We need an AC servo motor for feed axes. Our customers build machine tools and packaging lines, and they want a flange motor that bolts onto their existing gearboxes and ballscrew brackets. Shaft height is 100, so below and to the sides nothing may reach further than 100 mm from the axis. Keep it within 300 mm behind the flange, 150 mm above the axis at the connectors, and 25 kg. It must give 18 Nm at standstill, 12 Nm continuously at 3000 rpm and 55 Nm peak, with no fan, in 40 °C air. Slow feeds must run smoothly, because cogging shows on the workpiece. No brake, IP64.

The interfaces are fixed. The flange is FF215: 180 j6 spigot, four M12 screws on a 215 circle, put in from the motor side. The shaft end is plain, 38 k6 x 80, with an M12 centre thread. It sees 1500 N across its middle and 500 N along the axis, either way. The drive runs on 400 V mains and reads a two-pole resolver. Power and feedback leave through M23 connectors on top, and each must turn to either side and to the rear. A 36 Nm version will follow on the same shaft diameters and end parts, so size the shaft and what drives it for that one's 107 Nm peak.

We expect 5000 a year, and works cost should stay under 350 euros. We're a motor works: we cast, stamp and wind in house. Our largest blanking press is 125 tonnes, and the lathes hold no better than ±0.014 mm on a diameter like that spigot.

---

**What the brief asks of the shaft and the skin**

Two loads size the structure. The first is 1500 N at the middle of the shaft end, 40 mm in front of the flange. The second is 107 Nm through the shaft. Heat sizes the rest: with no fan, the outer skin and the flange must shed all losses. The skin is about 0.19 m². At 12 W/m²K, 160 W would lift it by some 70 K, less what the flange takes.

**The stack is the housing**

The usual layout shrinks the stator into a housing. A 5 mm wall would fit inside the 200 mm square, but it adds a large casting, a long bored fit and a joint in the heat path. I leave it out. The stator sheets form the middle of the outer wall, clamped between two cast shields by four M8 x 120 screws. This saves money and puts the iron's heat straight into the skin.

The flange screws sit at 76 by 76 mm from the axis, so the body becomes a cross, 192 mm over the flats, with a channel in each corner. Over the stack the channel wall is 8 mm from the screw axis. A slim hex bar passes, but the M12 screw has to go in from the side, tilted.

Six round sheets of 184 mm stand 3 mm out of each end of the stack, into a recess in each shield. These centre the shields. One 11 mm spring pin round a tie screw clocks stack and shields, and carries the earth between them.

**Smooth torque: 36 slots against 12 teeth**

Twelve tooth coils with eight poles would have short ends and little copper, but they cog 24 times a turn. With 36 slots and eight poles the cogging comes 72 times a turn and is weaker. The coil ends are longer, 26 mm out of the iron, and the 300 mm allows that. To win length back, the front bearing hub sits inside the front coil ends.

Each phase has six coils of 22 turns, three 1.06 mm wires in hand. With 132 turns in 0.83 T (magnets hot) this gives about 1.5 Nm/A, so 18 Nm takes 12 A. A phase is about 40 m of 2.65 mm² copper, 0.37 ohm at 120 °C, and the copper loses 3 x 12² x 0.37 = 160 W. At 3000 rpm the motor needs about 300 V between lines; even the 540 V link of a plain rectifier can give 540 / √2 = 380 V.

**Iron at 200 Hz**

Eight poles at 3000 rpm turn the stator's flux at 200 Hz. Mild steel strip is cheap, but its resistivity is about a third of electrical steel's, so its eddy loss is about three times as high, and it arises in the skin that has to cool the motor. A 0.35 mm grade would halve the eddy loss of a 0.5 mm one, but it needs 151 sheets for 106 and costs more per kilogram. The price decides for M400-50A, 0.5 mm thick.

The strip comes with bonding varnish, so each core is baked solid without rivets or welds. The stator die cuts about 3470 mm of edge: 3470 x 0.5 x 470 MPa is 83 t, inside our 125 t press.

**Rotor**

Sixteen NdFeB arcs, 3.5 mm thick, are glued to a 101 mm core under a 0.3 mm glass band. The rotor is 108.6 mm across in a 110 mm bore, so the gap is 0.7 mm. At 3000 rpm a magnet pulls outward with 0.023 kg x 0.052 m x 314² = 118 N, or 0.14 MPa on its glue; the band is the second hold.

A 14 x 9 x 50 key drives the core. At 107 Nm it sees 107 / 0.0225 = 4.8 kN, about 33 MPa on the 36 x 4 mm of flank in the shaft. Retaining compound takes up the play. A shrunk-on steel ring at each end gives metal for balancing.

**Which bearing holds the shaft**

The bearings stand 123 mm apart. The side load puts 1500 x (123 + 65) / 123 = 2.3 kN on the front one and 0.8 kN on the rear. I take a 6208 and a 6206. At a rating of about 30 kN the 6208 lasts some 12 000 h at full side load and full speed. With a steady 500 N push and the spring's 190 N besides, the 6206 comes to about 10 000 h.

The rear bearing locates the shaft, because the resolver sits next to it and should not move as the shaft warms. A cap clamps its outer ring against a circlip. The front bearing floats, and a wave spring pressed 5.5 mm at 35 N/mm preloads both with 190 N.

The shaft is C45. Bending and torque together give about 22 MPa at the undercuts beside the front bearing and the shaft end.

**Castings, sheets and film at 5000 a year**

Shields, housing, cover and bearing cap are die cast in A380. Cast iron shields would add about 3.7 kg and take the motor to its mass limit. Die casting asks for draft, walls near 5 mm and 0.6 mm of stock on turned faces. Registers, bearing seats and pilots are turned afterwards.

Slot liners, wedges and phase barriers are PEN film, cut on steel-rule dies and formed hot. That needs little tooling.

**Resolver, connectors and leads**

The resolver's rotor sits on a 10 mm stub and its stator in a pilot on the bearing cap. Two clamps let the stator turn for zeroing. One deep can over all this would hide the feedback plug, so I split it: an open housing carries the feedback connector, and a cover closes it. The plug is joined through the open back, and the housing comes off without cutting a lead. Housing and cover have vee corners, so that the bar for the flange screws passes.

Bearings, resolver, connectors, magnets and fasteners are bought. A bought M20 riser lifts the power connector 14 mm off the rear shield, so that its plug passes over the feedback one. Three 1.5 mm² leads and an earth lead rise close to the power connector's swivel axis, so they mostly twist when it turns. Six resolver leads and two from a winding temperature sensor go through the feedback plug.

**Assembly and service**

The rotor is built with its front bearing and seated in the front shield. The stator is wound, impregnated, joined to the rear shield, wired and flash-tested, then lowered over the rotor on a guide mandrel that bears the magnets' side pull. The tie screws close it. Rear bearing, circlip, cap and resolver follow from behind, then housing and cover on their gaskets. Resolver and rear bearing can be reached again the same way.

**Check against the brief**

- 18 Nm at standstill: 12 A by the sum above; the heat run is to be tested.
- 12 Nm at 3000 rpm: to be tested. Copper takes 71 W at 8 A and iron an estimated 110 W, together 181 W against 160 W at standstill. If 160 W brings the winding to 120 °C, 181 W brings it to 40 + 80 x 181 / 160 = 131 °C, or to less as the iron's share arises in the skin; more iron loss than estimated would raise it. PET film, good for about 130 °C, would have no margin. Liners, wedges and barriers are therefore PEN film, dearer but good for 155 °C, which leaves 24 K, or 48 W of further loss.
- 55 Nm peak, at 40 A: to be tested. The plain sum, 55 / 1.5 = 37 A, leaves out the teeth's saturation, which has to be worked out before release. Speed on 400 V mains: met by calculation.
- Smooth slow feed: to be tested. If it cogs, the magnet rows must be set 360 / 72 / 2 = 2.5° apart, on two kinds of rotor sheet.
- Sides and below: met, 96 mm of 100. Length: met, 265 mm of 300. Height: met, 146 mm of 150, or 148 with transport caps on.
- Mass: estimated at 21 kg, to be weighed.
- FF215: met by gauging. The drawing asks for j6, which ends at -0.011, and the lathe can fall to -0.014. Every spigot is gauged and those under j6 are scrapped, which costs some castings. Bolt circle (215 mm) and shaft end (38 k6 x 80, M12) are met.
- Shaft loads and 107 Nm: met in strength. Tripled for the undercuts' sharp corners, 22 MPa makes 66 of the 250 or so that C45 endures; the key's 33 MPa is far below the core sheets' yield, some 300. A 500 N pull beats the spring, and the shaft then shifts by the bearing's play, an estimated 0.25 mm. That stays open until the buyer says whether the axes bear it; if not, the rear needs a double-row 3206, in a seat 8 mm longer.
- IP64: to be tested. The front bearing's own seal alone closes the shaft. Should that leak, a 40 x 80 x 7 shaft seal must go into the 8 mm before the circlip.
- Resolver: met, two poles.
- Connectors: met. Straight on the shield, the power connector's axis would lie only 18 mm above the feedback one's, and a power plug that points to the rear would block a feedback plug that points across it. The riser makes that 18 + 14 = 32 mm, and M23 plugs are about 28 mm across. The feedback one has about 225 of its 270 degrees free, because the rear shield's step stops it when it points forward.
- Press: met. The 6 mm balance rings would need 446 x 6 x 500 MPa = 136 t in one stroke, so their bore and rim are cut one after the other; the rim takes 308 x 6 x 500 MPa = 94 t. Works cost: not costed, and to be priced against the 350 euros before release; the bare stack, the 0.5 mm steel and the castings serve it.

Another weak spot: the cover leaves some 68 mm empty behind the resolver's screw, so the motor could be shorter.

**To do next**

The model's release waits for 1 and 3; the gauge must be ready before the front shields for the first delivery are built in.

1. Make the heat run at standstill and at 3000 rpm. Past 155 °C, the stack must grow into the 35 mm of length left. Test peak torque, slow feed and IP64 too.
2. Set up the gauge for the spigot.
3. Put the shaft's shift to the buyer, work out the teeth's saturation at 55 Nm, and price the motor.

design.py (build123d, millimetres) builds the pieces and their assembly, and ends with product, the parts list, where each made piece names the folder of its shop programs. Its other words: bodies: what moves as one, the first standing still; joins: how the copies of a body hold; joints: a tree, each at 0 in the pose drawn; holds_by: the pair that keeps a setting, or hand, or load; flexible: thin and springy; cables: drawn only; order: each copy with the way it comes from, and how far; show: about six seconds of the product at work; stands: false if it is held, hung or bolted down; mounted: what a wall, door or bench holds; in_place: wound, tied or threaded where it sits; carries: the load of its use; yearly: how many are made in a year; spec: the ratings, loads, sizes and flows of such a product; drives: what moves each axis; tools: tool points with their payload; tolerances: datums, sizes and fits that matter, by piece. Part 1 of 2:

FILE: design.py
"""AC servo motor, shaft height 100: eight poles, 3000 rpm, resolver, no brake, IP64.

Round pieces are built about their own z axis, which points to the rear of the motor; their y is up.
A station is a distance behind the flange face.
"""

from math import cos, degrees, radians, sin, tan

from build123d import *


# Body
HALF = 96  # axis to each flat
ARM = 66.5  # half the width of a flat, between the bolt channels
ARM_R, CHANNEL_R = 8, 13
FRONT_LEN, REAR_LEN = 46, 62
SHEET_T, SHEETS = 0.5, 106
SHEET_STEEL = "electrical steel M400-50A"  # EN 10106
STACK = SHEET_T * SHEETS  # with its varnish; a sheet more or less brings each stack within 0.25 of it
COAT_T = 0.3  # resin and paint over the edges of the sheets
REAR_AT = FRONT_LEN + STACK

# Die castings
DRAFT, CORE_DRAFT, RIB_DRAFT = 1, 1.5, 3
WALL, RIB_T, RIBS, CAST_R, ROOM_R = 5, 4, 8, 1.5, 2.5
FRONT_ROOM, REAR_ROOM = (60, 14.5), (ARM - WALL, 11)  # inside each shield: half the width of an arm, and the radius behind a channel
STOCK = 0.6  # on faces that are machined
LEAD_IN = 0.5

# Flange, IEC 60072 FF215
FLANGE_T, FLANGE_CLIP, FLANGE_PARTING = 11, 23, 6
SPIGOT_D, SPIGOT_H = 180, 4
BOLT_CIRCLE, BOLT_HOLE, BOLT_CORE = 215, 14, 13.4
BOLT_ROOM, RIDGE_R = 25, 4  # the body is scalloped round each bolt, for a washer ISO 7089 M12
BOLT_SEAT = 10.5  # the thickness under the washer, spot-faced; 40 kN press the seat with 165 MPa, of 290 allowed
BOLT_BOSS_D, BOLT_WEB, FLANGE_RIM = 22, 8, 3  # the ears keep their full thickness here, and are cored beside it
INDEX_AT, INDEX_D, INDEX_DEPTH = (39, -88), 4, 3.5
DISH_D, DISH_FLOOR, DISH_R = 169, 2.5, 4
HUB_FACE_D, HUB_FACE = 99, 1
FRONT_HUB_D, FRONT_HUB_END, FRONT_RIB_H = 93, 37, 7

# Registers: round sheets stand out from each end of the stack, into a recess that is turned with the bearing seat
REGISTER_D, REGISTER_PLAY, END_SHEETS = 184, 0.04, 6
REGISTER_H = SHEET_T * END_SHEETS
REGISTER_DEPTH = REGISTER_H + 0.5
IRON_FROM, IRON_TO, IRON_LEN = FRONT_LEN - REGISTER_H, REAR_AT + REGISTER_H, STACK + 2 * REGISTER_H

# Tie screws M8; a spring pin round one of them clocks both shields to the stack
TIE_AT, TIE_BOSS_R = (86, 56), 8.5
TIE_D, TIE_LEN, TIE_HOLE, TIE_WELL, TIE_SEAT = 8, 120, 8.6, 13.6, 45
TIE_TAP_DEPTH, TIE_DRILL_DEPTH = 25, 29
PIN_D, PIN_WALL, PIN_LEN, PIN_SLIT, PIN_SEAT = 11, 0.75, 65, 1, 7

# Bearings: bore, outside, width, outside of the inner ring, bore of the outer ring, ball
FRONT_BEARING = (40, 80, 18, 52, 68, 12)  # 6208, floating
REAR_BEARING = (30, 62, 16, 40, 52, 9)  # 6206, locating
BALLS, SEAL_T, SEAL_RECESS = 9, 1, 0.5
FRONT_SEAT_D, REAR_SEAT_D = FRONT_BEARING[1] + 0.02, REAR_BEARING[1] + 0.01  # H7 and H6
FRONT_BEARING_AT = 16
REAR_FLOOR = REAR_LEN - WALL
REAR_BEARING_AT = REAR_AT + REAR_FLOOR - REAR_BEARING[2]
BORE_CLIP_AT, BORE_CLIP_T, BORE_GROOVE_D, BORE_GROOVE_W = 9, 2.5, 83.5, 2.65  # DIN 472, 80 x 2.5
REAR_CLIP_T, REAR_GROOVE_D, REAR_GROOVE_W, REAR_GROOVE_LAND = 2, 65, 2.15, 5  # DIN 472, 62 x 2
REAR_CLIP_AT = REAR_BEARING_AT - REAR_CLIP_T  # against the front wall of its groove
REAR_HUB_END = REAR_CLIP_AT - REAR_AT - REAR_GROOVE_LAND
SHAFT_CLIP_T, SHAFT_GROOVE_D, SHAFT_GROOVE_W = 1.5, 28.6, 1.6  # DIN 471, 30 x 1.5
SHAFT_CLIP_AT = REAR_BEARING_AT + REAR_BEARING[2]
SPRING_OD, SPRING_ID, SPRING_T, WAVES, SPRING_FREE, SPRING_BITE, SHIM_T = 79, 68, 0.8, 3, 9, 0.2, 1
SHIM_AT = BORE_CLIP_AT + BORE_CLIP_T
SPRING_ROOM = FRONT_BEARING_AT - SHIM_AT - SHIM_T

# Rear shield
PAD_R, PAD_H = 31, 1
LAND_D, LAND_H = 176, 0.5  # gasket face
REAR_HUB_D, REAR_RIB_H, BOSS_D, BOSS_H = 73, 9, 11.5, 11
GROMMET_AT, GROMMET_HOLE = (52, 21), 8
EARTH_AT, EARTH_D, EARTH_LEN, LUG_T, LUG_LEN = (-48, 48), 4, 8, 0.8, 15
EARTH_WASHER = (8, 4.3, 0.5)  # DIN 6798 A, pressed flat

# Bearing cap: its spigot shares the rear bearing's seat, and its back carries the resolver
CAP_OD, CAP_ID, CAP_HOLE, CAP_T, CAP_LAND_D, CAP_CIRCLE, CAP_SCREW_LEN = 92, 54, 31, 6, 52, 79, 16
CAP_SPIGOT_D = REAR_BEARING[1] - 0.01  # h6
CAP_SEAT, CAP_TOP = REAR_LEN + LAND_H, CAP_T + LAND_H
CAP_GAP = 0.5  # under its flange, so that the spigot bears on the bearing
CAP_SPIGOT_H, CAP_AT = CAP_SEAT + CAP_GAP - REAR_FLOOR, REAR_AT + CAP_SEAT + CAP_GAP

# Feedback housing and cover
TAIL_HALF, TAIL_VEE, TAIL_FLANK, TAIL_R = 77.5, 52, 30, 9
HOUSING_LEN, HOUSING_PARTING, HOUSING_STEP = 39, 26, 0.4
POCKET_DEPTH, POCKET_R = 7.5, 5
COVER_LEN, COVER_DRAFT = 60.5, 1
PRY_Y, PRY_W, PRY_LEN, PRY_DEPTH = -23, 8, 10.5, 3
TAIL_BORE, RELIEF_W, PILOT_D, PILOT_H, PILOT_PLAY, PILOT_T, LIP_W = 136, 50, 139, 4, 0.1, 4, 10
SCALLOP_AT, SCALLOP_R = (38, 58), 4.2
COVER_ROOF, CROWN_D, CROWN_H, WELL_D, WELL_DEPTH, LIGHTENER_D = 3.5, 96, 3, 9.5, 19, 8
GASKET_T, GASKET_GAP, GASKET_INSET = 1, 0.8, 0.9
HOUSING_SCREW_AT, COVER_SCREW_AT = (-32, 70), (32, 70)
SCREW_D, SCREW_HOLE, SCREW_TAP_DEPTH, SCREW_DRILL_DEPTH = 5, 5.5, 11, 13
HOUSING_SCREW_LEN, COVER_SCREW_LEN = 40, 50
PILOT_DEPTH = PILOT_H  # the pilots never bottom: four screws at 3 Nm press a gasket of any thickness with 3 MPa
HOUSING_AT = REAR_AT + REAR_LEN + GASKET_GAP
COVER_AT = HOUSING_AT + HOUSING_LEN + GASKET_GAP

# Stator: 36 slots, single layer, six coils a phase of 22 turns 3 x 1.06 mm, in star
BORE_D, SLOTS, TOOTH_W, SLOT_MOUTH, SLOT_SHOULDER, SLOT_CENTRE = 110, 36, 5.4, 2.6, 56, 79
SLOT_PITCH = 360 / SLOTS
LINER_T, LINER_OUT, RESIN_FILM = 0.25, 4, 0.02
LINER_LEN = IRON_LEN + 2 * LINER_OUT
WEDGE_T, WEDGE_CENTRE, WEDGE_TO = 0.35, 57.7, 62  # a U whose legs lap 4 inside the liner's
COIL_AREA = 100  # mm2 all round a coil end; its 66 wires, 1.15 over the enamel, fill 69 %
TIERS = {"U": (78.5, 86.5), "V": (68.5, 78), "W": (56.5, 68)}  # the radii between which each phase's coil ends lie
FIRST_COIL = {"U": 165, "V": 105, "W": 45}  # degrees round the axis to the coil that takes the lead
COILS = [(0, 4), (45, 3), (90, 4), (180, 4), (225, 3), (270, 4)]  # degrees from the first coil, and span in slots
LAST_COIL, LAST_SPAN = COILS[-1]
COIL_SIDES = [turn + side * span * SLOT_PITCH / 2 for turn, span in COILS for side in (-1, 1)]
BAR_OUT, KNEE_H, HEAD_H, HEAD_R, WINDOW_R, LINK_D = 4.5, 11, 26, 8, 2, 3
BARRIER_T, BARRIER_ANGLE, BARRIER_TAIL, BARRIER_TOP = 0.5, 352, 24, HEAD_H + 1.5  # the ends lap by 13
BARRIER_W, COIL_GAP = BARRIER_TOP - KNEE_H, (LAST_COIL - 360) / 2  # degrees from the first coil to the gap behind the last
TIES, CORD_W, CORD_T, CORD_OUT = 12, 2, 0.6, 3
SENSOR_D, SENSOR_LEN, SPLICE_D, SPLICE_LEN, STAR_ANGLE = 4, 14, 7, 18, 285
MARK_W, MARK_DEPTH = 1.2, 0.6  # the stacking mark along each side

# Rotor
POLES, POLE_COVER, MAGNET_T, MAGNET_ROWS, CORE_D, BAND_T = 8, 0.8, 3.5, 2, 101, 0.3
MAGNET_LEN = STACK / MAGNET_ROWS
NIB_W, NIB_H, CORE_HOLE_D, CORE_HOLE_CIRCLE = 7.8, 1, 12, 73
CORE_SEAT_D, CORE_PLAY = 45, 0.04
RING_D, RING_T, RING_GRIP = 98, 6, 0.06
KEY_W, KEY_H, KEY_LEN, KEY_DEPTH, KEY_ROOM = 14, 9, 50, 5.5, 3.8  # DIN 6885 A
KEYSEAT_W = KEY_W - 0.04  # P9

# Resolver, size 15
RESOLVER_D, RESOLVER_LEN, RESOLVER_BORE, RESOLVER_ROTOR_D, RESOLVER_GAP = 36.83, 16.1, 10, 21, 0.4
RESOLVER_LIP, RESOLVER_GROOVE_W, RESOLVER_GROOVE_D = 2.4, 2, 34.4
RESOLVER_PILOT_D, RESOLVER_PILOT, RESOLVER_LEAD_IN = 36.84, 1, 0.3
CLAMP_CIRCLE, CLAMP_SCREW_D, CLAMP_SCREW_LEN, CLAMP_H, CLAMP_NIP = 44, 3, 8, 3, 0.15
RESOLVER_AT = CAP_AT + CAP_TOP - RESOLVER_PILOT
STUB_PLAY = 0.02  # for the retaining compound

# Feedback plug and socket, two rows of four poles at 3 mm, on the bearing cap
SOCKET_X, SOCKET_W, SOCKET_H, SOCKET_LEN, SOCKET_WALL, POLE_PITCH = 33, 7, 13, 12, 0.8, 3
PLUG_NOSE, PLUG_LEN, PLUG_KEY, PLUG_PLAY = 7, 9, 1.5, 0.05
LATCH_W, LATCH_T, LATCH_LIFT, CATCH_H, CATCH_LEN = 3, 0.8, 1, 0.7, 2
FOOT_AT, FOOT_W, FOOT_T = (40.5, 5), 7, 3

# Shaft: end DIN 748, 38 k6 x 80, with centre hole DIN 332 M12
END_D, END_LEN, END_CHAMFER = 38, 80, 1.5
CENTRE_D, CENTRE_CONE, CENTRE_TAP_DEPTH, CENTRE_DRILL_DEPTH = 12, 14, 28, 37
JOURNAL_GRIP, UNDERCUT_W, UNDERCUT = 0.01, 1.5, 0.3  # journals k5, shaft end k6
COLLAR_D, NECK_D, TAIL_D, STUB_LEN = 51, 38, 16, 15.5
STUB_SCREW_D, STUB_SCREW_LEN, STUB_CONE, STUB_TAP_DEPTH, STUB_DRILL_DEPTH = 4, 12, 5, 10, 13
STUB_WASHER = (12, 4.3, 3)  # thick, since it bridges the resolver's bore
SHAFT_END, JOURNAL_END = RESOLVER_AT + STUB_LEN, SHAFT_CLIP_AT + 5
COLLAR_FROM, COLLAR_TO = FRONT_BEARING_AT + FRONT_BEARING[2], FRONT_LEN - RING_T
# Steps from each end to the collar: diameter, outer station, station of the shoulder, chamfer, ground
FRONT_STEPS = [(END_D + JOURNAL_GRIP, -END_LEN, 0, END_CHAMFER, True), (FRONT_BEARING[0] + JOURNAL_GRIP, 0, COLLAR_FROM, LEAD_IN, True)]
REAR_STEPS = [
    (RESOLVER_BORE - STUB_PLAY, SHAFT_END, RESOLVER_AT, LEAD_IN, True),
    (TAIL_D, RESOLVER_AT, JOURNAL_END, LEAD_IN, False),
    (REAR_BEARING[0] + JOURNAL_GRIP, JOURNAL_END, REAR_BEARING_AT, 1, True),
    (NECK_D, REAR_BEARING_AT, REAR_AT + RING_T + 2, LEAD_IN, False),
    (CORE_SEAT_D, REAR_AT + RING_T + 2, COLLAR_TO, 1, True),
]

# Connectors, M23 x 1, on swivel bases M20 x 1.5: across, station, and degrees turned to the rear
POWER_X, POWER_AT, POWER_TURN = -30, 114.5, -3
SIGNAL_X, SIGNAL_AT, SIGNAL_TURN = 17, 183.5, 10
SWIVEL = 270
POWER_SEAT, SIGNAL_SEAT, SEAT_D = HALF + 0.3, TAIL_HALF + 0.5, 28
RISER_H, RISER_FLATS, FLATS_H = 14, 24, 5  # under the power connector, so that its plug passes over the feedback one
PORT_DEPTH = 15
BASE_THREAD, BASE_PITCH, BASE_LEN, BASE_BORE, COLLAR_H, SWIVEL_D, SWIVEL_H = 20, 1.5, 6, 15, 2, 21, 10
ELBOW_D, ELBOW_H, BARREL_Z, BARREL_D, BARREL_LEN, MOUTH_D = 26, 36, 22.5, 21, 40, 23
BEAD_D, BEAD_AT, THREAD_AT, THREAD_END = 24.5, 18, 21, 34
NOTCHES, NOTCH_W, NOTCH_H, NOTCH_DEPTH, STUD_D, STUD_AT = 4, 6, 3.5, 0.8, 5, 12
INSERT_D, INSERT_AT, INSERT_LEN, INSERT_NECK, INSERT_KEY = 18, 15, 14, 16, 1.6
CHAMBER, CRIMP_LEN, CONTACT_LEN, EARTH_LEAD = 5, 3, 21, 2  # each crimp lies this deep in a chamber of its own, and the earth pin leads
POWER_PIN_D, SIGNAL_PIN_D = 2, 1
O_RING_CORD, O_RING_GROOVE = 1.5, 1.15
DUST_RIM_D, DUST_ROOT_D, DUST_END_D, DUST_LEN, DUST_WALL, DIMPLE_D, DIMPLE = 30.5, 26.5, 23.6, 19, 0.9, 9, 0.5
DUST_AT = 23
DUST_RIBS, DUST_RIB_W, DUST_RAMP, DUST_GRIP = 6, 0.6, 3, 0.3  # ribs in the caps grip the coupling threads

# Labels: station of the middle, length, width
RATING_LABEL, CODE_LABEL, LABEL_T = (76, 40, 66), (24, 24, 56), 0.2
WARNING_LABEL, WARNING_X = (112.5, 26, 30), 17  # hot surface: on top and on the far side

PITCH = {3: 0.5, 4: 0.7, 5: 0.8, 8: 1.25, 12: 1.75}
TAP_DRILL = {3: 2.5, 4: 3.3, 5: 4.2, 8: 6.8, 12: 10.2}
DRILL_POINT = 140


# Sketches and features that several pieces share


def slope(angle):
    return tan(radians(angle))


def polar(radius, angle):
    return radius * cos(radians(angle)), radius * sin(radians(angle))


def ring_of(diameter, count, start=0):
    return [polar(diameter / 2, start + 360 * k / count) for k in range(count)]


def pinwheel(*corners):
    """The points of one quadrant, repeated at every quarter turn."""
    return [(x * c - y * s, x * s + y * c, *rest) for c, s in ((1, 0), (0, 1), (-1, 0), (0, -1)) for x, y, *rest in corners]


def outline(corners, plane=Plane.XY):
    """A polygon; the third number of a corner is its radius."""
    with BuildSketch(plane) as sketch:
        with BuildLine():
            Polyline([corner[:2] for corner in corners], close=True)
        make_face()
        for x, y, radius in (corner for corner in corners if len(corner) == 3):
            fillet(sketch.vertices().sort_by_distance((x, y, 0))[0], radius)
    return sketch.sketch


def half_section(corners):
    """An outline of (radius, z) corners, to be revolved about z."""
    return outline(corners, Plane.XZ)


def level(z):
    return Plane.XY.offset(z)


def discs(diameter, places, z):
    with BuildSketch(level(z)) as sketch:
        with Locations(places):
            Circle(diameter / 2)
    return sketch.sketch


def annulus(outside, bore, z=0):
    with BuildSketch(level(z)) as sketch:
        Circle(outside / 2)
        Circle(bore / 2, mode=Mode.SUBTRACT)
    return sketch.sketch


def drafted(sketch, height, angle):
    """An extrusion along z that narrows by a draft angle away from its sketch."""
    solids = []
    for face in sketch.faces():
        with BuildPart() as prism:
            extrude(face, height, dir=(0, 0, 1))
            draft(prism.faces().filter_by(Plane.XY, reverse=True), Plane(face.center(), z_dir=(0, 0, height)), angle)
        solids.append(prism.solid())
    return solids


def floor_edges(part, z):
    """The edges of the floors that lie at a height inside a casting."""
    floors = part.faces().filter_by(Plane.XY).filter_by_position(Axis.Z, z - 0.01, z + 0.01)
    return floors.filter_by(lambda floor: (floor.center() - Vector(0, 0, z)).length < HALF).edges()


def blind_hole(diameter, depth, drill, drill_depth):
    """A tapped or reamed hole that goes down from z = 0, and ends in the point of its drill."""
    point = drill / 2 / slope(DRILL_POINT / 2)
    step = [(drill / 2, -depth), (drill / 2, -drill_depth)] if drill < diameter else []
    with BuildPart() as hole:
        revolve(half_section([(0, 0), (diameter / 2, 0), (diameter / 2, -depth), *step, (0, -drill_depth - point)]), Axis.Z)
    return hole.part


def tap_leads(thread, places, z, way):
    """Cores a little under the size of the tap drill."""
    return drafted(discs(TAP_DRILL[thread] - 0.2, places, z), way * SCREW_DRILL_DEPTH, CORE_DRAFT)


def seat_section(diameter, mouth, floor, lead_in=LEAD_IN):
    """A bore from its mouth to its floor, with a lead-in."""
    r, lead = diameter / 2, lead_in if floor > mouth else -lead_in
    return half_section([(0, mouth), (r + lead_in, mouth), (r, mouth + lead), (r, floor), (0, floor)])


def pin_seat(depth):
    with BuildPart() as seat:
        revolve(seat_section(PIN_D, 0, depth), Axis.Z)
    return seat.part


def sharp_corners(sketch):
    edges = sketch.face().outer_wire().order_edges()
    return [sketch.vertices().sort_by_distance(edge @ 0)[0] for before, edge in zip([edges[-1], *edges], edges) if (before % 1).dot(edge % 0) < 0.99]


def body_corners(inset=0):
    flat, side = HALF - inset, ARM - inset
    return pinwheel((flat, side, ARM_R - inset), (side, side, CHANNEL_R + inset), (side, flat, ARM_R - inset))


def front_body(z):
    """The outside of the front shield, with a scallop behind each mounting hole."""
    with BuildSketch(level(z)) as sketch:
        add(outline(body_corners()))
        add(discs(BOLT_ROOM, BOLTS, 0), mode=Mode.SUBTRACT)
        fillet(sharp_corners(sketch), RIDGE_R)
    return sketch.sketch


def coil_room(z, side, hollow):
    """The inside of a shield, which runs round the bosses of the tie screws."""
    flat = HALF - WALL
    x, y = (v - TIE_BOSS_R for v in TIE_AT)
    return outline(pinwheel((flat, y, ROOM_R), (x, y, TIE_BOSS_R), (x, side, ROOM_R), (side, side, hollow), (side, flat, ROOM_R)), level(z))


def tail_corners(inset=0):
    """Housing and cover: a square with a shallow vee in each corner, clear of the tie screws."""
    flat, vee = TAIL_HALF - inset, TAIL_VEE - inset / sum(polar(1, TAIL_FLANK))
    edge = vee - (flat - vee) * slope(TAIL_FLANK)
    return pinwheel((flat, edge, TAIL_R - inset), (vee, vee, TAIL_R + inset), (edge, flat, TAIL_R - inset))


def tail_room(z):
    """The inside of housing and cover, relieved between the screw bosses for an even wall."""
    with BuildSketch(level(z)) as sketch:
        Circle(TAIL_BORE / 2)
        for turn in (0, 90):
            Rectangle(2 * (TAIL_HALF - WALL - 1), RELIEF_W, rotation=turn)
        with Locations(pinwheel(SCALLOP_AT, SCALLOP_AT[::-1])):
            Circle(SCALLOP_R)
        fillet(sketch.vertices(), 2.5)
    return sketch.sketch


def ribs(z, start):
    """Radial ribs from the bearing hub into the wall."""
    inner, outer = REAR_HUB_D / 2 - 2, (HALF - 2) / cos(radians(start))
    with BuildSketch(level(z)) as sketch:
        with PolarLocations((inner + outer) / 2, RIBS, start):
            Rectangle(outer - inner, RIB_T)
    return sketch.sketch


def port(x, seat, z):
    """The spot face and the tapped hole of a connector."""
    with BuildPart() as hole:
        face = Plane((x, seat, z), z_dir=(0, 1, 0))
        with BuildSketch(face):
            Circle(SEAT_D / 2)
        extrude(amount=WALL)
        with BuildSketch(face):
            Circle(BASE_THREAD / 2)
        extrude(amount=-PORT_DEPTH)
    return hole.part


CENTRE = [(0, 0)]
BOLTS = ring_of(BOLT_CIRCLE, 4, 45)
TIE_SCREWS = pinwheel(TIE_AT)
CAP_SCREWS = ring_of(CAP_CIRCLE, 4, 45)
CLAMP_SCREWS = ring_of(CLAMP_CIRCLE, 2)
HOUSING_SCREWS, COVER_SCREWS = pinwheel(HOUSING_SCREW_AT), pinwheel(COVER_SCREW_AT)
EARTH_ANGLE = 150
EARTH_PIN, *POWER_PINS = ring_of(10, 6, EARTH_ANGLE)
SIGNAL_PINS = ring_of(12, 9, 90) + ring_of(5, 3, 30)
PLUG_POLES = [(column * POLE_PITCH / 2, SOCKET_H / 2 + (row - 1.5) * POLE_PITCH) for row in range(4) for column in (-1, 1)]
UP = (Align.CENTER, Align.CENTER, Align.MIN)


# Die castings


def bolt_bosses(z):
    """Each merges with the flange's rim, and a web ties it to the body."""
    with BuildSketch(level(z)) as sketch:
        with PolarLocations(BOLT_CIRCLE / 2, 4, 45):
            Circle(BOLT_BOSS_D / 2)
            Rectangle(BOLT_ROOM / 2 + 1, BOLT_WEB, align=(Align.MAX, Align.CENTER))
    return sketch.sketch


def front_shield_casting():
    end, nose, hub = FRONT_LEN + STOCK, -SPIGOT_H - STOCK, HUB_FACE - STOCK
    spigot, core_r = SPIGOT_D / 2 + STOCK, FRONT_SEAT_D / 2 - STOCK
    with BuildPart() as casting:
        # flange plate and body
        plate = outline(pinwheel((HALF, HALF - FLANGE_CLIP, CAST_R), (HALF - FLANGE_CLIP, HALF, CAST_R)), level(FLANGE_PARTING))
        add(drafted(plate, FLANGE_T - FLANGE_PARTING, DRAFT))
        flat = HALF - FLANGE_RIM
        edge = HALF - FLANGE_CLIP - FLANGE_RIM * slope(22.5)
        add(drafted(outline(pinwheel((flat, edge, CAST_R), (edge, flat, CAST_R)), level(FLANGE_T)), FLANGE_PARTING - FLANGE_T, RIB_DRAFT), mode=Mode.SUBTRACT)
        add(drafted(bolt_bosses(FLANGE_PARTING), FLANGE_T - FLANGE_PARTING, CORE_DRAFT))
        add(drafted(plate, -(FLANGE_PARTING + STOCK), DRAFT))
        add(drafted(front_body(FLANGE_PARTING), end - FLANGE_PARTING, DRAFT))
        revolve(half_section([(0, 0), (spigot + 2, 0), (spigot + 2, -STOCK), (spigot, -STOCK, 0.6), (spigot - 0.2, nose), (0, nose)]), Axis.Z)
        # room for the coil ends, bearing hub and ribs
        add(drafted(coil_room(end, *FRONT_ROOM), FLANGE_PARTING - end, DRAFT), mode=Mode.SUBTRACT)
        add(drafted(discs(FRONT_HUB_D, CENTRE, FLANGE_PARTING), FRONT_HUB_END + STOCK - FLANGE_PARTING, CORE_DRAFT))
        add(drafted(ribs(FLANGE_PARTING, 180 / RIBS), FRONT_RIB_H, RIB_DRAFT))
        fillet(floor_edges(casting, FLANGE_PARTING), CAST_R)
        # dish, hub face and cored bore
        revolve(half_section([
            (0, nose), (DISH_D / 2, nose), (DISH_D / 2 - 1, DISH_FLOOR, DISH_R), (HUB_FACE_D / 2 + 0.5, DISH_FLOOR, 1), (HUB_FACE_D / 2, hub),
            (core_r, hub), (core_r - 0.4, FLANGE_PARTING), (core_r + 0.4, FRONT_HUB_END + STOCK), (0, FRONT_HUB_END + STOCK),
        ]), Axis.Z, mode=Mode.SUBTRACT)
        # cored: the mounting holes from both sides, the index hole, and the bosses of the tie screws
        for face in (-STOCK, FLANGE_T):
            add(drafted(discs(BOLT_CORE, BOLTS, face), FLANGE_PARTING - face, RIB_DRAFT), mode=Mode.SUBTRACT)
        add(drafted(discs(INDEX_D, [INDEX_AT], -STOCK), INDEX_DEPTH + STOCK, RIB_DRAFT), mode=Mode.SUBTRACT)
        add(drafted(discs(TAP_DRILL[TIE_D], TIE_SCREWS, end), FLANGE_PARTING - end, DRAFT), mode=Mode.SUBTRACT)
    return casting.part


def make_front_shield():
    r, beyond = SPIGOT_D / 2, 2 * HALF
    with BuildPart() as shield:
        add(front_shield_casting())
        # flange face and spigot
        revolve(half_section([
            (0, -SPIGOT_H - 1), (beyond, -SPIGOT_H - 1), (beyond, 0), (r, 0), (r, LEAD_IN - SPIGOT_H), (r - LEAD_IN, -SPIGOT_H), (0, -SPIGOT_H),
        ]), Axis.Z, mode=Mode.SUBTRACT)
        # both hub faces, the bearing seat and its circlip groove
        extrude(discs(HUB_FACE_D + 4, CENTRE, HUB_FACE), -1, mode=Mode.SUBTRACT)
        extrude(discs(FRONT_HUB_D, CENTRE, FRONT_HUB_END), 1, mode=Mode.SUBTRACT)
        for mouth in (HUB_FACE, FRONT_HUB_END):
            revolve(seat_section(FRONT_SEAT_D, mouth, FRONT_BEARING_AT), Axis.Z, mode=Mode.SUBTRACT)
        extrude(discs(BORE_GROOVE_D, CENTRE, BORE_CLIP_AT), BORE_GROOVE_W, mode=Mode.SUBTRACT)
        # stack face, register, pin seat and tapped holes
        split(bisect_by=level(FRONT_LEN), keep=Keep.BOTTOM)
        revolve(seat_section(REGISTER_D + REGISTER_PLAY, FRONT_LEN, FRONT_LEN - REGISTER_DEPTH), Axis.Z, mode=Mode.SUBTRACT)
        with Locations((*TIE_AT, FRONT_LEN)):
            add(pin_seat(-PIN_SEAT), mode=Mode.SUBTRACT)
        with Locations([(x, y, FRONT_LEN) for x, y in TIE_SCREWS]):
            add(blind_hole(TIE_D, TIE_TAP_DEPTH, TAP_DRILL[TIE_D], TIE_DRILL_DEPTH), mode=Mode.SUBTRACT)
        # mounting holes for M12, and the seats of their washers
        extrude(discs(BOLT_HOLE, BOLTS, 0), FLANGE_T, mode=Mode.SUBTRACT)
        extrude(discs(BOLT_ROOM, BOLTS, BOLT_SEAT), FLANGE_T, mode=Mode.SUBTRACT)
    return shield.part


def connector_pad():
    """The D-shaped pad under the power connector; it falls to the rear with the shield's draft."""
    middle = POWER_AT - REAR_AT + STOCK
    with BuildPart() as pad:
        top = Plane((POWER_X, HALF + PAD_H, -STOCK), x_dir=(-1, 0, 0), z_dir=(0, *polar(1, DRAFT)))
        with BuildSketch(top):
            with BuildLine():
                root = PAD_R + middle * slope(CORE_DRAFT)
                Polyline((-PAD_R, middle), (-root, -1), (root, -1), (PAD_R, middle))
                ThreePointArc((PAD_R, middle), (0, middle + PAD_R - 0.8), (-PAD_R, middle))
            make_face()
        extrude(amount=-3 * PAD_H)
        split(bisect_by=level(-STOCK), keep=Keep.TOP)
    return pad.part


def rear_shield_casting():
    back, land, top = REAR_LEN - LAND_H, REAR_LEN + STOCK, CAP_SEAT + STOCK
    pilot, hub_h = PILOT_D / 2 + STOCK, REAR_FLOOR - REAR_HUB_END + STOCK
    with BuildPart() as casting:
        add(drafted(outline(body_corners(), level(-STOCK)), back + STOCK, DRAFT))
        fillet(casting.edges().group_by(Axis.Z)[-1], 1.5)
        add(connector_pad())
        # gasket land, pilot and the seat of the bearing cap
        revolve(half_section([
            (0, back), (LAND_D / 2, back), (LAND_D / 2 - 0.2, land), (pilot, land), (pilot - 0.2, land + PILOT_H),
            (pilot - PILOT_T, land + PILOT_H), (pilot - PILOT_T - 0.5, REAR_LEN, 1), (CAP_OD / 2 + 1, REAR_LEN), (CAP_OD / 2, top), (0, top),
        ]), Axis.Z)
        # room for the coil ends and leads, bearing hub, ribs and bosses
        add(drafted(coil_room(-STOCK, *REAR_ROOM), REAR_FLOOR + STOCK, DRAFT), mode=Mode.SUBTRACT)
        add(drafted(discs(REAR_HUB_D, CENTRE, REAR_FLOOR), -hub_h, CORE_DRAFT))
        add(drafted(ribs(REAR_FLOOR, 0), -REAR_RIB_H, RIB_DRAFT))
        add(drafted(discs(BOSS_D, CAP_SCREWS, REAR_FLOOR), -BOSS_H, CORE_DRAFT))
        add(drafted(discs(BOSS_D, [*HOUSING_SCREWS, EARTH_AT], REAR_FLOOR), -BOSS_H, RIB_DRAFT))
        fillet(floor_edges(casting, REAR_FLOOR), CAST_R)
        # cored bearing seat and tie screw holes
        seat, mouth = (REAR_SEAT_D - STOCK) / 2, REAR_FLOOR - hub_h
        revolve(half_section([(0, mouth), (seat, mouth), (seat - (top - mouth) * slope(DRAFT), top), (0, top)]), Axis.Z, mode=Mode.SUBTRACT)
        add(drafted(discs(TIE_HOLE + 2 * TIE_SEAT * slope(DRAFT), TIE_SCREWS, -STOCK), TIE_SEAT + STOCK, DRAFT), mode=Mode.SUBTRACT)
        well = back - TIE_SEAT
        add(drafted(discs(TIE_WELL + 2 * well * slope(CORE_DRAFT), TIE_SCREWS, back), -well, CORE_DRAFT), mode=Mode.SUBTRACT)
        # cored leads in the bosses
        add([
            *tap_leads(SCREW_D, CAP_SCREWS, top, -1),
            *tap_leads(SCREW_D, HOUSING_SCREWS, land, -1),
            *tap_leads(EARTH_D, [EARTH_AT], REAR_FLOOR - BOSS_H, 1),
        ], mode=Mode.SUBTRACT)
    return casting.part


def make_rear_shield():
    r, tip, beyond = (PILOT_D - PILOT_PLAY) / 2, REAR_LEN + PILOT_H, 2 * HALF
    with BuildPart() as shield:
        add(rear_shield_casting())
        # stack face, register and pin seat
        split(bisect_by=Plane.XY, keep=Keep.TOP)
        revolve(seat_section(REGISTER_D + REGISTER_PLAY, 0, REGISTER_DEPTH), Axis.Z, mode=Mode.SUBTRACT)
        with Locations(TIE_AT):
            add(pin_seat(PIN_SEAT), mode=Mode.SUBTRACT)
        # both hub faces, the bearing seat and its circlip groove
        extrude(discs(REAR_HUB_D, CENTRE, REAR_HUB_END), -1, mode=Mode.SUBTRACT)
        extrude(discs(CAP_OD + 4, CENTRE, CAP_SEAT), 1, mode=Mode.SUBTRACT)
        for mouth in (REAR_HUB_END, CAP_SEAT):
            revolve(seat_section(REAR_SEAT_D, mouth, REAR_FLOOR), Axis.Z, mode=Mode.SUBTRACT)
        extrude(discs(REAR_GROOVE_D, CENTRE, REAR_CLIP_AT - REAR_AT), REAR_GROOVE_W, mode=Mode.SUBTRACT)
        # gasket land and pilot
        revolve(half_section([
            (beyond, REAR_LEN), (beyond, tip + 1), (r - 2 * PILOT_T, tip + 1), (r - 2 * PILOT_T, tip), (r - LEAD_IN, tip), (r, tip - LEAD_IN), (r, REAR_LEN),
        ]), Axis.Z, mode=Mode.SUBTRACT)
        # holes
        extrude(discs(GROMMET_HOLE, [GROMMET_AT], REAR_LEN), -WALL, mode=Mode.SUBTRACT)
        with Locations([(x, y, REAR_LEN) for x, y in HOUSING_SCREWS] + [(x, y, CAP_SEAT) for x, y in CAP_SCREWS]):
            add(blind_hole(SCREW_D, SCREW_TAP_DEPTH, TAP_DRILL[SCREW_D], SCREW_DRILL_DEPTH), mode=Mode.SUBTRACT)
        with Locations(Pos(*EARTH_AT, REAR_FLOOR - BOSS_H) * Rot(X=180)):
            add(blind_hole(EARTH_D, SCREW_TAP_DEPTH, TAP_DRILL[EARTH_D], SCREW_DRILL_DEPTH), mode=Mode.SUBTRACT)
        add(port(POWER_X, POWER_SEAT, POWER_AT - REAR_AT), mode=Mode.SUBTRACT)
    return shield.part


def bearing_cap_casting():
    rim, spigot, bore, land, hole = CAP_OD / 2, CAP_SPIGOT_D / 2 + STOCK, CAP_ID / 2, CAP_LAND_D / 2, CAP_HOLE / 2
    tip, top, lean = -CAP_SPIGOT_H - STOCK, CAP_TOP + STOCK, CAP_T * slope(RIB_DRAFT)
    with BuildPart() as casting:
        revolve(half_section([
            (hole, -STOCK), (bore - lean, -STOCK, 1), (bore, tip), (spigot - lean / 2, tip), (spigot, -STOCK, 0.6), (rim, -STOCK),
            (rim - lean / 2, CAP_T, 0.6), (land, CAP_T), (land - lean, top), (hole + lean, top),
        ]), Axis.Z)
        add(drafted(discs(SCREW_HOLE + lean, CAP_SCREWS, CAP_T), -(CAP_T + STOCK), CORE_DRAFT), mode=Mode.SUBTRACT)
    return casting.part


def make_bearing_cap():
    """Its spigot clamps the rear bearing's outer ring against the circlip, so the ring has no end play and does not creep."""
    r, tip = CAP_SPIGOT_D / 2, -CAP_SPIGOT_H
    with BuildPart() as cap:
        add(bearing_cap_casting())
        # flange face and spigot
        revolve(half_section([(0, tip - 1), (CAP_OD, tip - 1), (CAP_OD, 0), (r, 0), (r, tip + LEAD_IN), (r - LEAD_IN, tip), (0, tip)]), Axis.Z, mode=Mode.SUBTRACT)
        # resolver seat; threads for its clamps and for the socket
        split(bisect_by=level(CAP_TOP), keep=Keep.BOTTOM)
        revolve(seat_section(RESOLVER_PILOT_D, CAP_TOP, CAP_TOP - RESOLVER_PILOT, RESOLVER_LEAD_IN), Axis.Z, mode=Mode.SUBTRACT)
        extrude(discs(CLAMP_SCREW_D, CLAMP_SCREWS, CAP_TOP), -(CAP_TOP + STOCK), mode=Mode.SUBTRACT)
        extrude(discs(CLAMP_SCREW_D, [FOOT_AT], CAP_T), -CAP_T, mode=Mode.SUBTRACT)
    return cap.part


def feedback_housing_casting():
    front, rear = HOUSING_PARTING + STOCK, HOUSING_LEN - HOUSING_PARTING + STOCK
    with BuildPart() as casting:
        add(drafted(outline(tail_corners(), level(HOUSING_PARTING)), rear, DRAFT))
        add(drafted(outline(tail_corners(HOUSING_STEP), level(HOUSING_PARTING)), -front, DRAFT))
        # pad under the signal connector
        with BuildSketch(level(HOUSING_PARTING), mode=Mode.PRIVATE) as pad:
            with Locations((SIGNAL_X, TAIL_HALF + PAD_H)):
                RectangleRounded(SEAT_D + 3 * PAD_H, WALL, PAD_H, align=(Align.CENTER, Align.MAX))
        add(drafted(pad.sketch, rear, DRAFT))
        add(drafted(pad.sketch, -front, DRAFT))
        add(drafted(tail_room(-STOCK), front, DRAFT), mode=Mode.SUBTRACT)
        add(drafted(tail_room(HOUSING_LEN + STOCK), -rear, DRAFT), mode=Mode.SUBTRACT)
        # pockets for the screw heads, open to the corners
        with BuildSketch(level(HOUSING_LEN + STOCK), mode=Mode.PRIVATE) as pockets:
            with PolarLocations(0, 4):
                with Locations((HOUSING_SCREW_AT[0] + POCKET_R, HOUSING_SCREW_AT[1] - POCKET_R)):
                    RectangleRounded(6 * POCKET_R, 6 * POCKET_R, POCKET_R, align=(Align.MAX, Align.MIN))
        add(drafted(pockets.sketch, -(POCKET_DEPTH + STOCK), RIB_DRAFT), mode=Mode.SUBTRACT)
        # cored screw holes; leads for the tapped holes, and cores under them
        add([
            *drafted(discs(LIGHTENER_D, HOUSING_SCREWS, -STOCK), front, CORE_DRAFT),
            *drafted(discs(SCREW_HOLE + 0.4, HOUSING_SCREWS, HOUSING_LEN - POCKET_DEPTH), POCKET_DEPTH + STOCK - rear, CORE_DRAFT),
            *drafted(discs(LIGHTENER_D, COVER_SCREWS, -STOCK), HOUSING_LEN - SCREW_DRILL_DEPTH - 2.5, CORE_DRAFT),
            *tap_leads(SCREW_D, COVER_SCREWS, HOUSING_LEN + STOCK, -1),
        ], mode=Mode.SUBTRACT)
    return casting.part


def make_feedback_housing():
    with BuildPart() as housing:
        add(feedback_housing_casting())
        split(bisect_by=Plane.XY, keep=Keep.TOP)
        split(bisect_by=level(HOUSING_LEN), keep=Keep.BOTTOM)
        revolve(seat_section(PILOT_D, 0, PILOT_DEPTH), Axis.Z, mode=Mode.SUBTRACT)
        revolve(seat_section(PILOT_D, HOUSING_LEN, HOUSING_LEN - PILOT_DEPTH), Axis.Z, mode=Mode.SUBTRACT)
        with Locations([(x, y, HOUSING_LEN) for x, y in COVER_SCREWS]):
            add(blind_hole(SCREW_D, SCREW_TAP_DEPTH, TAP_DRILL[SCREW_D], SCREW_DRILL_DEPTH), mode=Mode.SUBTRACT)
        add(port(SIGNAL_X, SIGNAL_SEAT, SIGNAL_AT - HOUSING_AT), mode=Mode.SUBTRACT)
    return housing.part


def pry_pockets():
    """A screwdriver goes in here to lift the cover off its gasket."""
    with BuildPart() as pockets:
        with BuildSketch(level(-STOCK), mode=Mode.PRIVATE) as mouths:
            with Locations((TAIL_HALF, PRY_Y), (-TAIL_HALF, PRY_Y)):
                RectangleRounded(2 * PRY_DEPTH, PRY_W, 1)
        add(drafted(mouths.sketch, PRY_LEN + STOCK, CORE_DRAFT))
    return pockets.part


def cover_casting():
    ceiling, seat = COVER_LEN - COVER_ROOF, COVER_LEN - WELL_DEPTH
    with BuildPart() as casting:
        add(drafted(outline(tail_corners(), level(-STOCK)), COVER_LEN + STOCK, COVER_DRAFT))
        fillet(casting.edges().group_by(Axis.Z)[-1], 1)
        add(drafted(tail_room(-STOCK), ceiling + STOCK, DRAFT), mode=Mode.SUBTRACT)
        fillet(floor_edges(casting, ceiling), 1)
        # a crown stiffens the back
        add(drafted(discs(CROWN_D, CENTRE, COVER_LEN), CROWN_H, 45))
        add(drafted(discs(CROWN_D - COVER_ROOF, CENTRE, ceiling), CROWN_H, 45), mode=Mode.SUBTRACT)
        # four ribs run out into the lips that centre the cover
        lip, tip = PILOT_D / 2 + STOCK, -PILOT_H - STOCK
        with BuildSketch(level(ceiling), mode=Mode.PRIVATE) as roots:
            with PolarLocations(lip + (ceiling - tip) * slope(DRAFT), 4, 45):
                RectangleRounded(PILOT_T + 2, LIP_W, 2, align=(Align.MAX, Align.CENTER))
        add(drafted(roots.sketch, -(ceiling - tip), DRAFT))
        # cored screw holes with their wells, and cores in the other four corners
        add(drafted(discs(SCREW_HOLE + 2 * seat * slope(DRAFT), COVER_SCREWS, -STOCK), seat + STOCK, DRAFT), mode=Mode.SUBTRACT)
        add(drafted(discs(WELL_D + 0.5, COVER_SCREWS + HOUSING_SCREWS, COVER_LEN), -WELL_DEPTH, CORE_DRAFT), mode=Mode.SUBTRACT)
        add(drafted(discs(LIGHTENER_D, HOUSING_SCREWS, -STOCK), seat - 2, DRAFT), mode=Mode.SUBTRACT)
        add(pry_pockets(), mode=Mode.SUBTRACT)
    return casting.part


def make_cover():
    r, beyond = (PILOT_D - PILOT_PLAY) / 2, 2 * HALF
    with BuildPart() as cover:
        add(cover_casting())
        # gasket face and centring lips
        revolve(half_section([
            (0, -PILOT_H - 1), (beyond, -PILOT_H - 1), (beyond, 0), (r, 0), (r, LEAD_IN - PILOT_H), (r - LEAD_IN, -PILOT_H), (0, -PILOT_H),
        ]), Axis.Z, mode=Mode.SUBTRACT)
    return cover.part


# Rotor


def step_corners(steps):
    """The shaft from one end to the collar: a chamfer on each step, an undercut where a ground step meets its shoulder."""
    corners = []
    for diameter, start, shoulder, edge, ground in steps:
        r, way = diameter / 2, 1 if shoulder > start else -1
        relief = shoulder - way * UNDERCUT_W
        corners += [(r - edge, start), (r, start + way * edge)]
        corners += [(r, relief), (r - UNDERCUT, relief), (r - UNDERCUT, shoulder)] if ground else [(r, shoulder)]
    return corners + [(COLLAR_D / 2, shoulder)]


def make_shaft():
    with BuildPart() as shaft:
        revolve(half_section([(0, -END_LEN), *step_corners(FRONT_STEPS), *step_corners(REAR_STEPS)[::-1], (0, SHAFT_END)]), Axis.Z)
        extrude(annulus(NECK_D, SHAFT_GROOVE_D, SHAFT_CLIP_AT + SHAFT_CLIP_T), -SHAFT_GROOVE_W, mode=Mode.SUBTRACT)
        # tapped 60 degree centres in both ends
        for end, thread, cone, tapped, drilled in (
            (Pos(Z=-END_LEN) * Rot(X=180), CENTRE_D, CENTRE_CONE, CENTRE_TAP_DEPTH, CENTRE_DRILL_DEPTH),
            (Pos(Z=SHAFT_END), STUB_SCREW_D, STUB_CONE, STUB_TAP_DEPTH, STUB_DRILL_DEPTH),
        ):
            with Locations(end):
                add(blind_hole(thread, tapped, TAP_DRILL[thread], drilled), mode=Mode.SUBTRACT)
                Cone(0, cone / 2, cone / 2 / slope(30), align=(Align.CENTER, Align.CENTER, Align.MAX), mode=Mode.SUBTRACT)
        # keyseat under the rotor core
        with BuildSketch(KEY_FLOOR):
            SlotOverall(KEY_LEN, KEYSEAT_W)
        extrude(amount=KEY_H, mode=Mode.SUBTRACT)
    return shaft.part


KEY_FLOOR = Plane((0, CORE_SEAT_D / 2 - KEY_DEPTH, FRONT_LEN + STACK / 2), x_dir=(0, 0, 1), z_dir=(0, 1, 0))


def make_key():
    with BuildPart() as key:
        with BuildSketch():
            SlotOverall(KEY_LEN - 0.2, KEY_W)
        extrude(amount=KEY_H)
        chamfer(key.edges().filter_by(Plane.XY), 0.4)
    return key.part


def make_rotor_sheet():
    with BuildPart() as sheet:
        with BuildSketch():
            Circle(CORE_D / 2)
            with PolarLocations(CORE_D / 2, POLES, 180 / POLES):  # nibs space the magnets
                RectangleRounded(2 * NIB_H, NIB_W, 0.3)
            Circle((CORE_SEAT_D + CORE_PLAY) / 2, mode=Mode.SUBTRACT)
            with Locations((0, CORE_SEAT_D / 2)):
                RectangleRounded(KEY_W + CORE_PLAY, 2 * KEY_ROOM, 0.3, mode=Mode.SUBTRACT)
            with PolarLocations(CORE_HOLE_CIRCLE / 2, POLES):
                Circle(CORE_HOLE_D / 2, mode=Mode.SUBTRACT)
        extrude(amount=SHEET_T)
    return sheet.part


def make_balance_ring():
    """The two rings are shrunk on against the rotor sheets."""
    with BuildPart() as ring:
        extrude(annulus(RING_D, CORE_SEAT_D - RING_GRIP), RING_T)
        chamfer(ring.edges().group_by(Axis.Z)[0].sort_by(SortBy.RADIUS)[0], LEAD_IN)
    return ring.part


def make_magnet():
    arc = POLE_COVER * 360 / POLES
    with BuildPart() as magnet:
        with BuildSketch(Plane.XZ.rotated((0, 0, -arc / 2))):
            with Locations((CORE_D / 2, 0)):
                Rectangle(MAGNET_T, MAGNET_LEN, align=Align.MIN)
        revolve(axis=Axis.Z, revolution_arc=arc)
    return magnet.part


def make_rotor_band():
    with BuildPart() as band:
        extrude(annulus(CORE_D + 2 * (MAGNET_T + BAND_T), CORE_D + 2 * MAGNET_T), STACK)
    return band.part


# Stator

SLOT_R = SLOT_CENTRE * sin(radians(SLOT_PITCH / 2)) - TOOTH_W / 2  # the round bottom of a slot between parallel teeth
WEDGE_R = WEDGE_CENTRE * sin(radians(SLOT_PITCH / 2)) - TOOTH_W / 2 - LINER_T  # the crown of a wedge


def slot_outline(start, inset=0):
    """A pear-shaped slot along x, from radius start outward."""
    r = SLOT_R - inset
    dx, y = polar(r, 90 + SLOT_PITCH / 2)
    x = SLOT_CENTRE + dx
    neck = y - (x - start) * slope(SLOT_PITCH / 2)
    with BuildSketch() as sketch:
        with BuildLine():
            Polyline((x, y), (start, neck), (start, -neck), (x, -y))
            ThreePointArc((x, -y), (SLOT_CENTRE + r, 0), (x, y))
        make_face()
    return sketch.sketch


def slot_punch():
    """A slot with its mouth to the bore."""
    with BuildSketch() as sketch:
        add(slot_outline(SLOT_SHOULDER))
        with Locations((BORE_D / 2, 0)):
            Rectangle(2 * (SLOT_SHOULDER - BORE_D / 2), SLOT_MOUTH)
    return sketch.sketch


def stack_outline(inset):
    with BuildSketch() as sketch:
        add(outline(body_corners(inset=inset)))
        with PolarLocations(HALF, 2):
            Rectangle(2 * (MARK_DEPTH + inset), MARK_W + 2 * inset, mode=Mode.SUBTRACT)
    return sketch.sketch


def make_stack_coat():
    """The skin that dipping and painting leave on the stack; it seals the joints between the sheets."""
    with BuildPart() as coat:
        extrude(stack_outline(0), STACK)
        extrude(stack_outline(COAT_T), STACK, mode=Mode.SUBTRACT)
    return coat.part


def toothed(blank):
    """A stator sheet's outline with its bore and slots."""
    with BuildSketch() as sketch:
        add(blank)
        Circle(BORE_D / 2, mode=Mode.SUBTRACT)
        with PolarLocations(0, SLOTS, SLOT_PITCH / 2):
            add(slot_punch(), mode=Mode.SUBTRACT)
    return sketch.sketch


def make_stator_sheet():
    with BuildPart() as sheet:
        extrude(toothed(stack_outline(COAT_T)), SHEET_T)
        extrude(discs(PIN_D, TIE_SCREWS, 0), SHEET_T, mode=Mode.SUBTRACT)
    return sheet.part


def make_stator_end_sheet():
    with BuildPart() as sheet:
        extrude(toothed(discs(REGISTER_D, CENTRE, 0)), SHEET_T)
    return sheet.part


def make_slot_liner():
    with BuildPart() as liner:
        with BuildSketch():
            add(slot_outline(SLOT_SHOULDER))
            add(slot_outline(BORE_D / 2, LINER_T), mode=Mode.SUBTRACT)
        extrude(amount=LINER_LEN)
    return liner.part


def wedge_outline(end, inset=0):
    """A crown toward the bore, and legs along the sides of the slot as far as radius end."""
    r = WEDGE_R - inset
    dx, y = polar(r, 90 + SLOT_PITCH / 2)
    x = WEDGE_CENTRE + dx
    tip = y + (end - x) * slope(SLOT_PITCH / 2)
    with BuildSketch() as sketch:
        with BuildLine():
            Polyline((x, -y), (end, -tip), (end, tip), (x, y))
            ThreePointArc((x, y), (WEDGE_CENTRE - r, 0), (x, -y))
        make_face()
    return sketch.sketch


def make_slot_wedge():
    """It closes the liner's open side: the way from wire to iron through the lap is 6 long."""
    with BuildPart() as wedge:
        with BuildSketch():
            add(wedge_outline(WEDGE_TO))
            add(wedge_outline(SLOT_CENTRE, WEDGE_T), mode=Mode.SUBTRACT)
        extrude(amount=LINER_LEN)
    return wedge.part


def tier_radius(phase):
    return sum(TIERS[phase]) / 2


def bundle_width(phase):
    inner, outer = TIERS[phase]
    return COIL_AREA / (outer - inner)


def leg_arc(phase):
    return degrees(bundle_width(phase) / tier_radius(phase))

def tier_sector(phase, arc, height):
    """A stretch of a tier about the x axis, at a height above the iron; z = 0 is the middle of the stack."""
    inner, outer = TIERS[phase]
    with BuildSketch(level(IRON_LEN / 2 + height)) as sketch:
        with BuildLine():
            Line(polar(outer, arc / 2), polar(inner, arc / 2))
            ThreePointArc(polar(inner, arc / 2), (inner, 0), polar(inner, -arc / 2))
            Line(polar(inner, -arc / 2), polar(outer, -arc / 2))
            ThreePointArc(polar(outer, -arc / 2), (outer, 0), polar(outer, arc / 2))
        make_face()
    return sketch.sketch


def top_ends(part):
    return part.edges().group_by(Axis.Z)[-1].filter_by(GeomType.LINE)


def coil_end(phase, span):
    """The arch that joins the two sides of a coil in its tier."""
    pitch, height = span * SLOT_PITCH, HEAD_H - KNEE_H
    with BuildPart() as window:
        extrude(tier_sector(phase, pitch - leg_arc(phase), KNEE_H), height - bundle_width(phase))
        fillet(top_ends(window), WINDOW_R)
    with BuildPart() as arch:
        extrude(tier_sector(phase, pitch + leg_arc(phase), KNEE_H), height)
        fillet(top_ends(arch), HEAD_R)
        add(window.part, mode=Mode.SUBTRACT)
    return arch.part


def coil_side(phase):
    """Half of the bar in a slot, and the knee in which it gathers into its tier."""
    inset = LINER_T + RESIN_FILM
    with BuildPart() as side:
        with BuildSketch():
            add(slot_outline(WEDGE_TO + LINER_T, inset))
            add(slot_outline(WEDGE_CENTRE, inset + WEDGE_T))
        extrude(amount=IRON_LEN / 2 + BAR_OUT)
        with BuildSketch(level(IRON_LEN / 2 + BAR_OUT), mode=Mode.PRIVATE) as root:
            add(slot_outline(WEDGE_CENTRE, inset))
        loft([root.sketch.face(), tier_sector(phase, leg_arc(phase), KNEE_H).face()], ruled=True)
    return side.part


def coil(phase, span):
    side, arch = coil_side(phase), coil_end(phase, span)
    with BuildPart() as loop:
        with Locations([Rot(Z=way * span * SLOT_PITCH / 2) for way in (-1, 1)]):
            add(side)
        add(arch)
        mirror(about=Plane.XY)
    return loop.part


def make_phase_winding(phase):
    """One phase: six coils side by side, so that no end lies on another, linked in series at the rear."""
    coils = {span: coil(phase, span) for span in {span for _, span in COILS}}
    with BuildPart() as winding:
        for turn, span in COILS:
            add(coils[span], rotation=(0, 0, turn))
        with BuildSketch(Plane.XZ):
            with Locations((tier_radius(phase), IRON_LEN / 2 + HEAD_H - bundle_width(phase) / 2)):
                Circle(LINK_D / 2)
        revolve(axis=Axis.Z, revolution_arc=LAST_COIL)
    return winding.part


def make_phase_barrier(phase):
    """A strip of film round the outside of a phase's coil ends. Its tail laps its start where the next tier has no coil."""
    inside = TIERS[phase][1]
    with BuildPart() as barrier:
        with BuildSketch(Plane.XZ):
            with Locations((inside, 0)):
                Rectangle(BARRIER_T, BARRIER_W, align=Align.MIN)
        revolve(axis=Axis.Z, revolution_arc=BARRIER_ANGLE)
        with PolarLocations(inside, 1, BARRIER_ANGLE):
            Box(BARRIER_T, BARRIER_TAIL, BARRIER_W, align=Align.MIN)
    return barrier.part


def make_lacing():
    """One turn of tape round the three tiers, through the gap behind a tooth."""
    inner, outer = TIERS["W"][0], TIERS["U"][1]
    width, height = outer - inner, BARRIER_TOP - CORD_OUT
    with BuildPart() as lacing:
        with BuildSketch(Plane.XZ):
            with Locations((inner + width / 2, CORD_OUT + height / 2)):
                RectangleRounded(width + 2 * CORD_T, height + 2 * CORD_T, CORD_T)
                Rectangle(width, height, mode=Mode.SUBTRACT)
        extrude(amount=CORD_W / 2, both=True)
    return lacing.part


# Cut and moulded pieces


def make_gasket():
    with BuildPart() as gasket:
        with BuildSketch():
            add(outline(tail_corners(GASKET_INSET)))
            Circle(PILOT_D / 2, mode=Mode.SUBTRACT)
            with Locations(HOUSING_SCREWS + COVER_SCREWS):
                Circle(SCREW_HOLE / 2, mode=Mode.SUBTRACT)
        extrude(amount=GASKET_T)
    return gasket.part


def make_transport_cap():
    rim, root, end, dimple = DUST_RIM_D / 2, DUST_ROOT_D / 2, DUST_END_D / 2, DIMPLE_D / 2
    floor, crest = DUST_LEN - DUST_WALL, (MOUTH_D - DUST_GRIP) / 2
    top = floor - DUST_RAMP
    with BuildPart() as rib:
        extrude(half_section([
            (root - DUST_WALL / 2, DUST_WALL), (end - DUST_WALL / 2, top), (crest - (top - DUST_RAMP) * slope(DRAFT), top), (crest, DUST_RAMP),
        ]), DUST_RIB_W / 2, both=True)
    with BuildPart() as cap:
        revolve(half_section([
            (root - DUST_WALL, 0), (rim, 0), (rim, DUST_WALL), (root, DUST_WALL, 0.5), (end, DUST_LEN, 1),
            (dimple, DUST_LEN), (dimple - DIMPLE, DUST_LEN - DIMPLE), (0, DUST_LEN - DIMPLE),
            (0, floor - DIMPLE), (dimple, floor - DIMPLE), (dimple + DIMPLE, floor), (end - DUST_WALL, floor, 0.3),
        ]), Axis.Z)
        with PolarLocations(0, DUST_RIBS):
            add(rib.part)
    return cap.part


def make_label(length, width):
    with BuildPart() as label:
        with BuildSketch():
            RectangleRounded(length, width, CAST_R)
        extrude(amount=LABEL_T)
    return label.part


# Bought parts


def make_inner_ring(bore, outside, width, shoulder, land, ball):
    with BuildPart() as ring:
        extrude(annulus(shoulder, bore), width)
        chamfer(ring.edges().filter_by(GeomType.CIRCLE).group_by(SortBy.RADIUS)[0], LEAD_IN)
        with Locations((0, 0, width / 2)):
            with PolarLocations((bore + outside) / 4, BALLS):
                Sphere(ball / 2)
    return ring.part


def make_outer_ring(bore, outside, width, shoulder, land, ball):
    with BuildPart() as ring:
        extrude(annulus(outside, land), width)
        chamfer(ring.edges().filter_by(GeomType.CIRCLE).group_by(SortBy.RADIUS)[-1], LEAD_IN)
        with Locations((0, 0, width / 2)):
            Torus((bore + outside) / 4, ball / 2 + 0.05, mode=Mode.SUBTRACT)
    return ring.part


def make_bearing_seal(bore, outside, width, shoulder, land, ball):
    return make_washer(land, shoulder + 0.1, SEAL_T)


def make_washer(outside, bore, thickness):
    with BuildPart() as washer:
        extrude(annulus(outside, bore), thickness)
    return washer.part


def make_bore_circlip(groove, thickness):
    """DIN 472, as it sits in its groove, with its eyes at the bottom."""
    size = groove / BORE_GROOVE_D
    inside = groove / 2 - 5.5 * size
    eyes = [polar(inside, -90 + side * 15) for side in (-1, 1)]
    with BuildPart() as clip:
        with BuildSketch():
            Circle(groove / 2)
            with Locations((0, -1.5 * size)):
                Circle(inside, mode=Mode.SUBTRACT)
            with Locations(eyes):
                Circle(4.5 * size)
            with Locations(eyes):
                Circle(1.5, mode=Mode.SUBTRACT)
            Rectangle(11 * size, groove, align=(Align.CENTER, Align.MAX), mode=Mode.SUBTRACT)
        extrude(amount=thickness)
    return clip.part


def make_shaft_circlip():
    """DIN 471, as it sits in its groove."""
    eyes = [polar(SHAFT_GROOVE_D / 2 + 2.8, -90 + side * 13) for side in (-1, 1)]
    with BuildPart() as clip:
        with BuildSketch():
            with Locations((0, 0.7)):
                Circle(SHAFT_GROOVE_D / 2 + 2.8)
            with Locations(eyes):
                Circle(2.4)
            with Locations(eyes):
                Circle(1, mode=Mode.SUBTRACT)
            Circle(SHAFT_GROOVE_D / 2, mode=Mode.SUBTRACT)
            Rectangle(3.5, SHAFT_GROOVE_D, align=(Align.CENTER, Align.MAX), mode=Mode.SUBTRACT)
        extrude(amount=SHAFT_CLIP_T)
    return clip.part


def make_wave_spring():
    """As it sits: 5.5 under its free height, where it preloads both bearings with 190 N; 0.7 of error in the lengths changes that by 25 N."""
    rise = (SPRING_ROOM + SPRING_BITE - SPRING_T) / 2
    angles = [k * 30 / WAVES for k in range(13)]
    rims = [
        Edge.make_spline([(*polar(d / 2, a), rise * (1 - cos(radians(WAVES * a)))) for a in angles], [(0, 1, 0), (*polar(1, angles[-1] + 90), 0)])
        for d in (SPRING_ID, SPRING_OD)
    ]
    with BuildPart() as spring:
        with PolarLocations(0, WAVES):
            add(Solid.extrude(Face.make_surface_from_curves(*rims), (0, 0, SPRING_T)))
    return spring.part


def make_spring_pin():
    with BuildPart() as pin:
        extrude(annulus(PIN_D, PIN_D - 2 * PIN_WALL), PIN_LEN)
        chamfer(pin.edges().filter_by(GeomType.CIRCLE).group_by(SortBy.RADIUS)[-1], LEAD_IN)
        Box(PIN_D, PIN_SLIT, PIN_LEN, align=(Align.MIN, Align.CENTER, Align.MIN), mode=Mode.SUBTRACT)
    return pin.part


def make_screw(diameter, length):
    """ISO 4762."""
    head, key = {3: (5.5, 2.5), 4: (7, 3), 5: (8.5, 4), 8: (13, 6)}[diameter]
    with BuildPart() as screw:
        extrude(discs(head, CENTRE, 0), diameter)
        extrude(discs(diameter, CENTRE, 0), -length)
        ends = screw.edges().filter_by(GeomType.CIRCLE).sort_by(Axis.Z)
        chamfer([ends[0], ends[-1]], diameter / 10)
        with BuildSketch(level(diameter)):
            RegularPolygon(key / 2, 6, major_radius=False)
        extrude(amount=-0.55 * diameter, mode=Mode.SUBTRACT)
    return screw.part


def make_resolver_stator():
    bore = RESOLVER_ROTOR_D + 2 * RESOLVER_GAP
    with BuildPart() as stator:
        extrude(annulus(RESOLVER_D, bore), RESOLVER_LEN)
        for z in (RESOLVER_LIP, RESOLVER_LEN - RESOLVER_LIP - RESOLVER_GROOVE_W):
            extrude(annulus(RESOLVER_D + 1, RESOLVER_GROOVE_D, z), RESOLVER_GROOVE_W, mode=Mode.SUBTRACT)
        extrude(discs(RESOLVER_D - 4, CENTRE, RESOLVER_LEN), -0.5, mode=Mode.SUBTRACT)
    return stator.part


def make_resolver_rotor():
    with BuildPart() as rotor:
        extrude(annulus(TAIL_D - 1, RESOLVER_BORE), RESOLVER_LEN)
        for z, length in ((0.5, 4), (7.5, 8)):  # ring transformer and sensing core
            extrude(annulus(RESOLVER_ROTOR_D, RESOLVER_BORE, z), length)
    return rotor.part
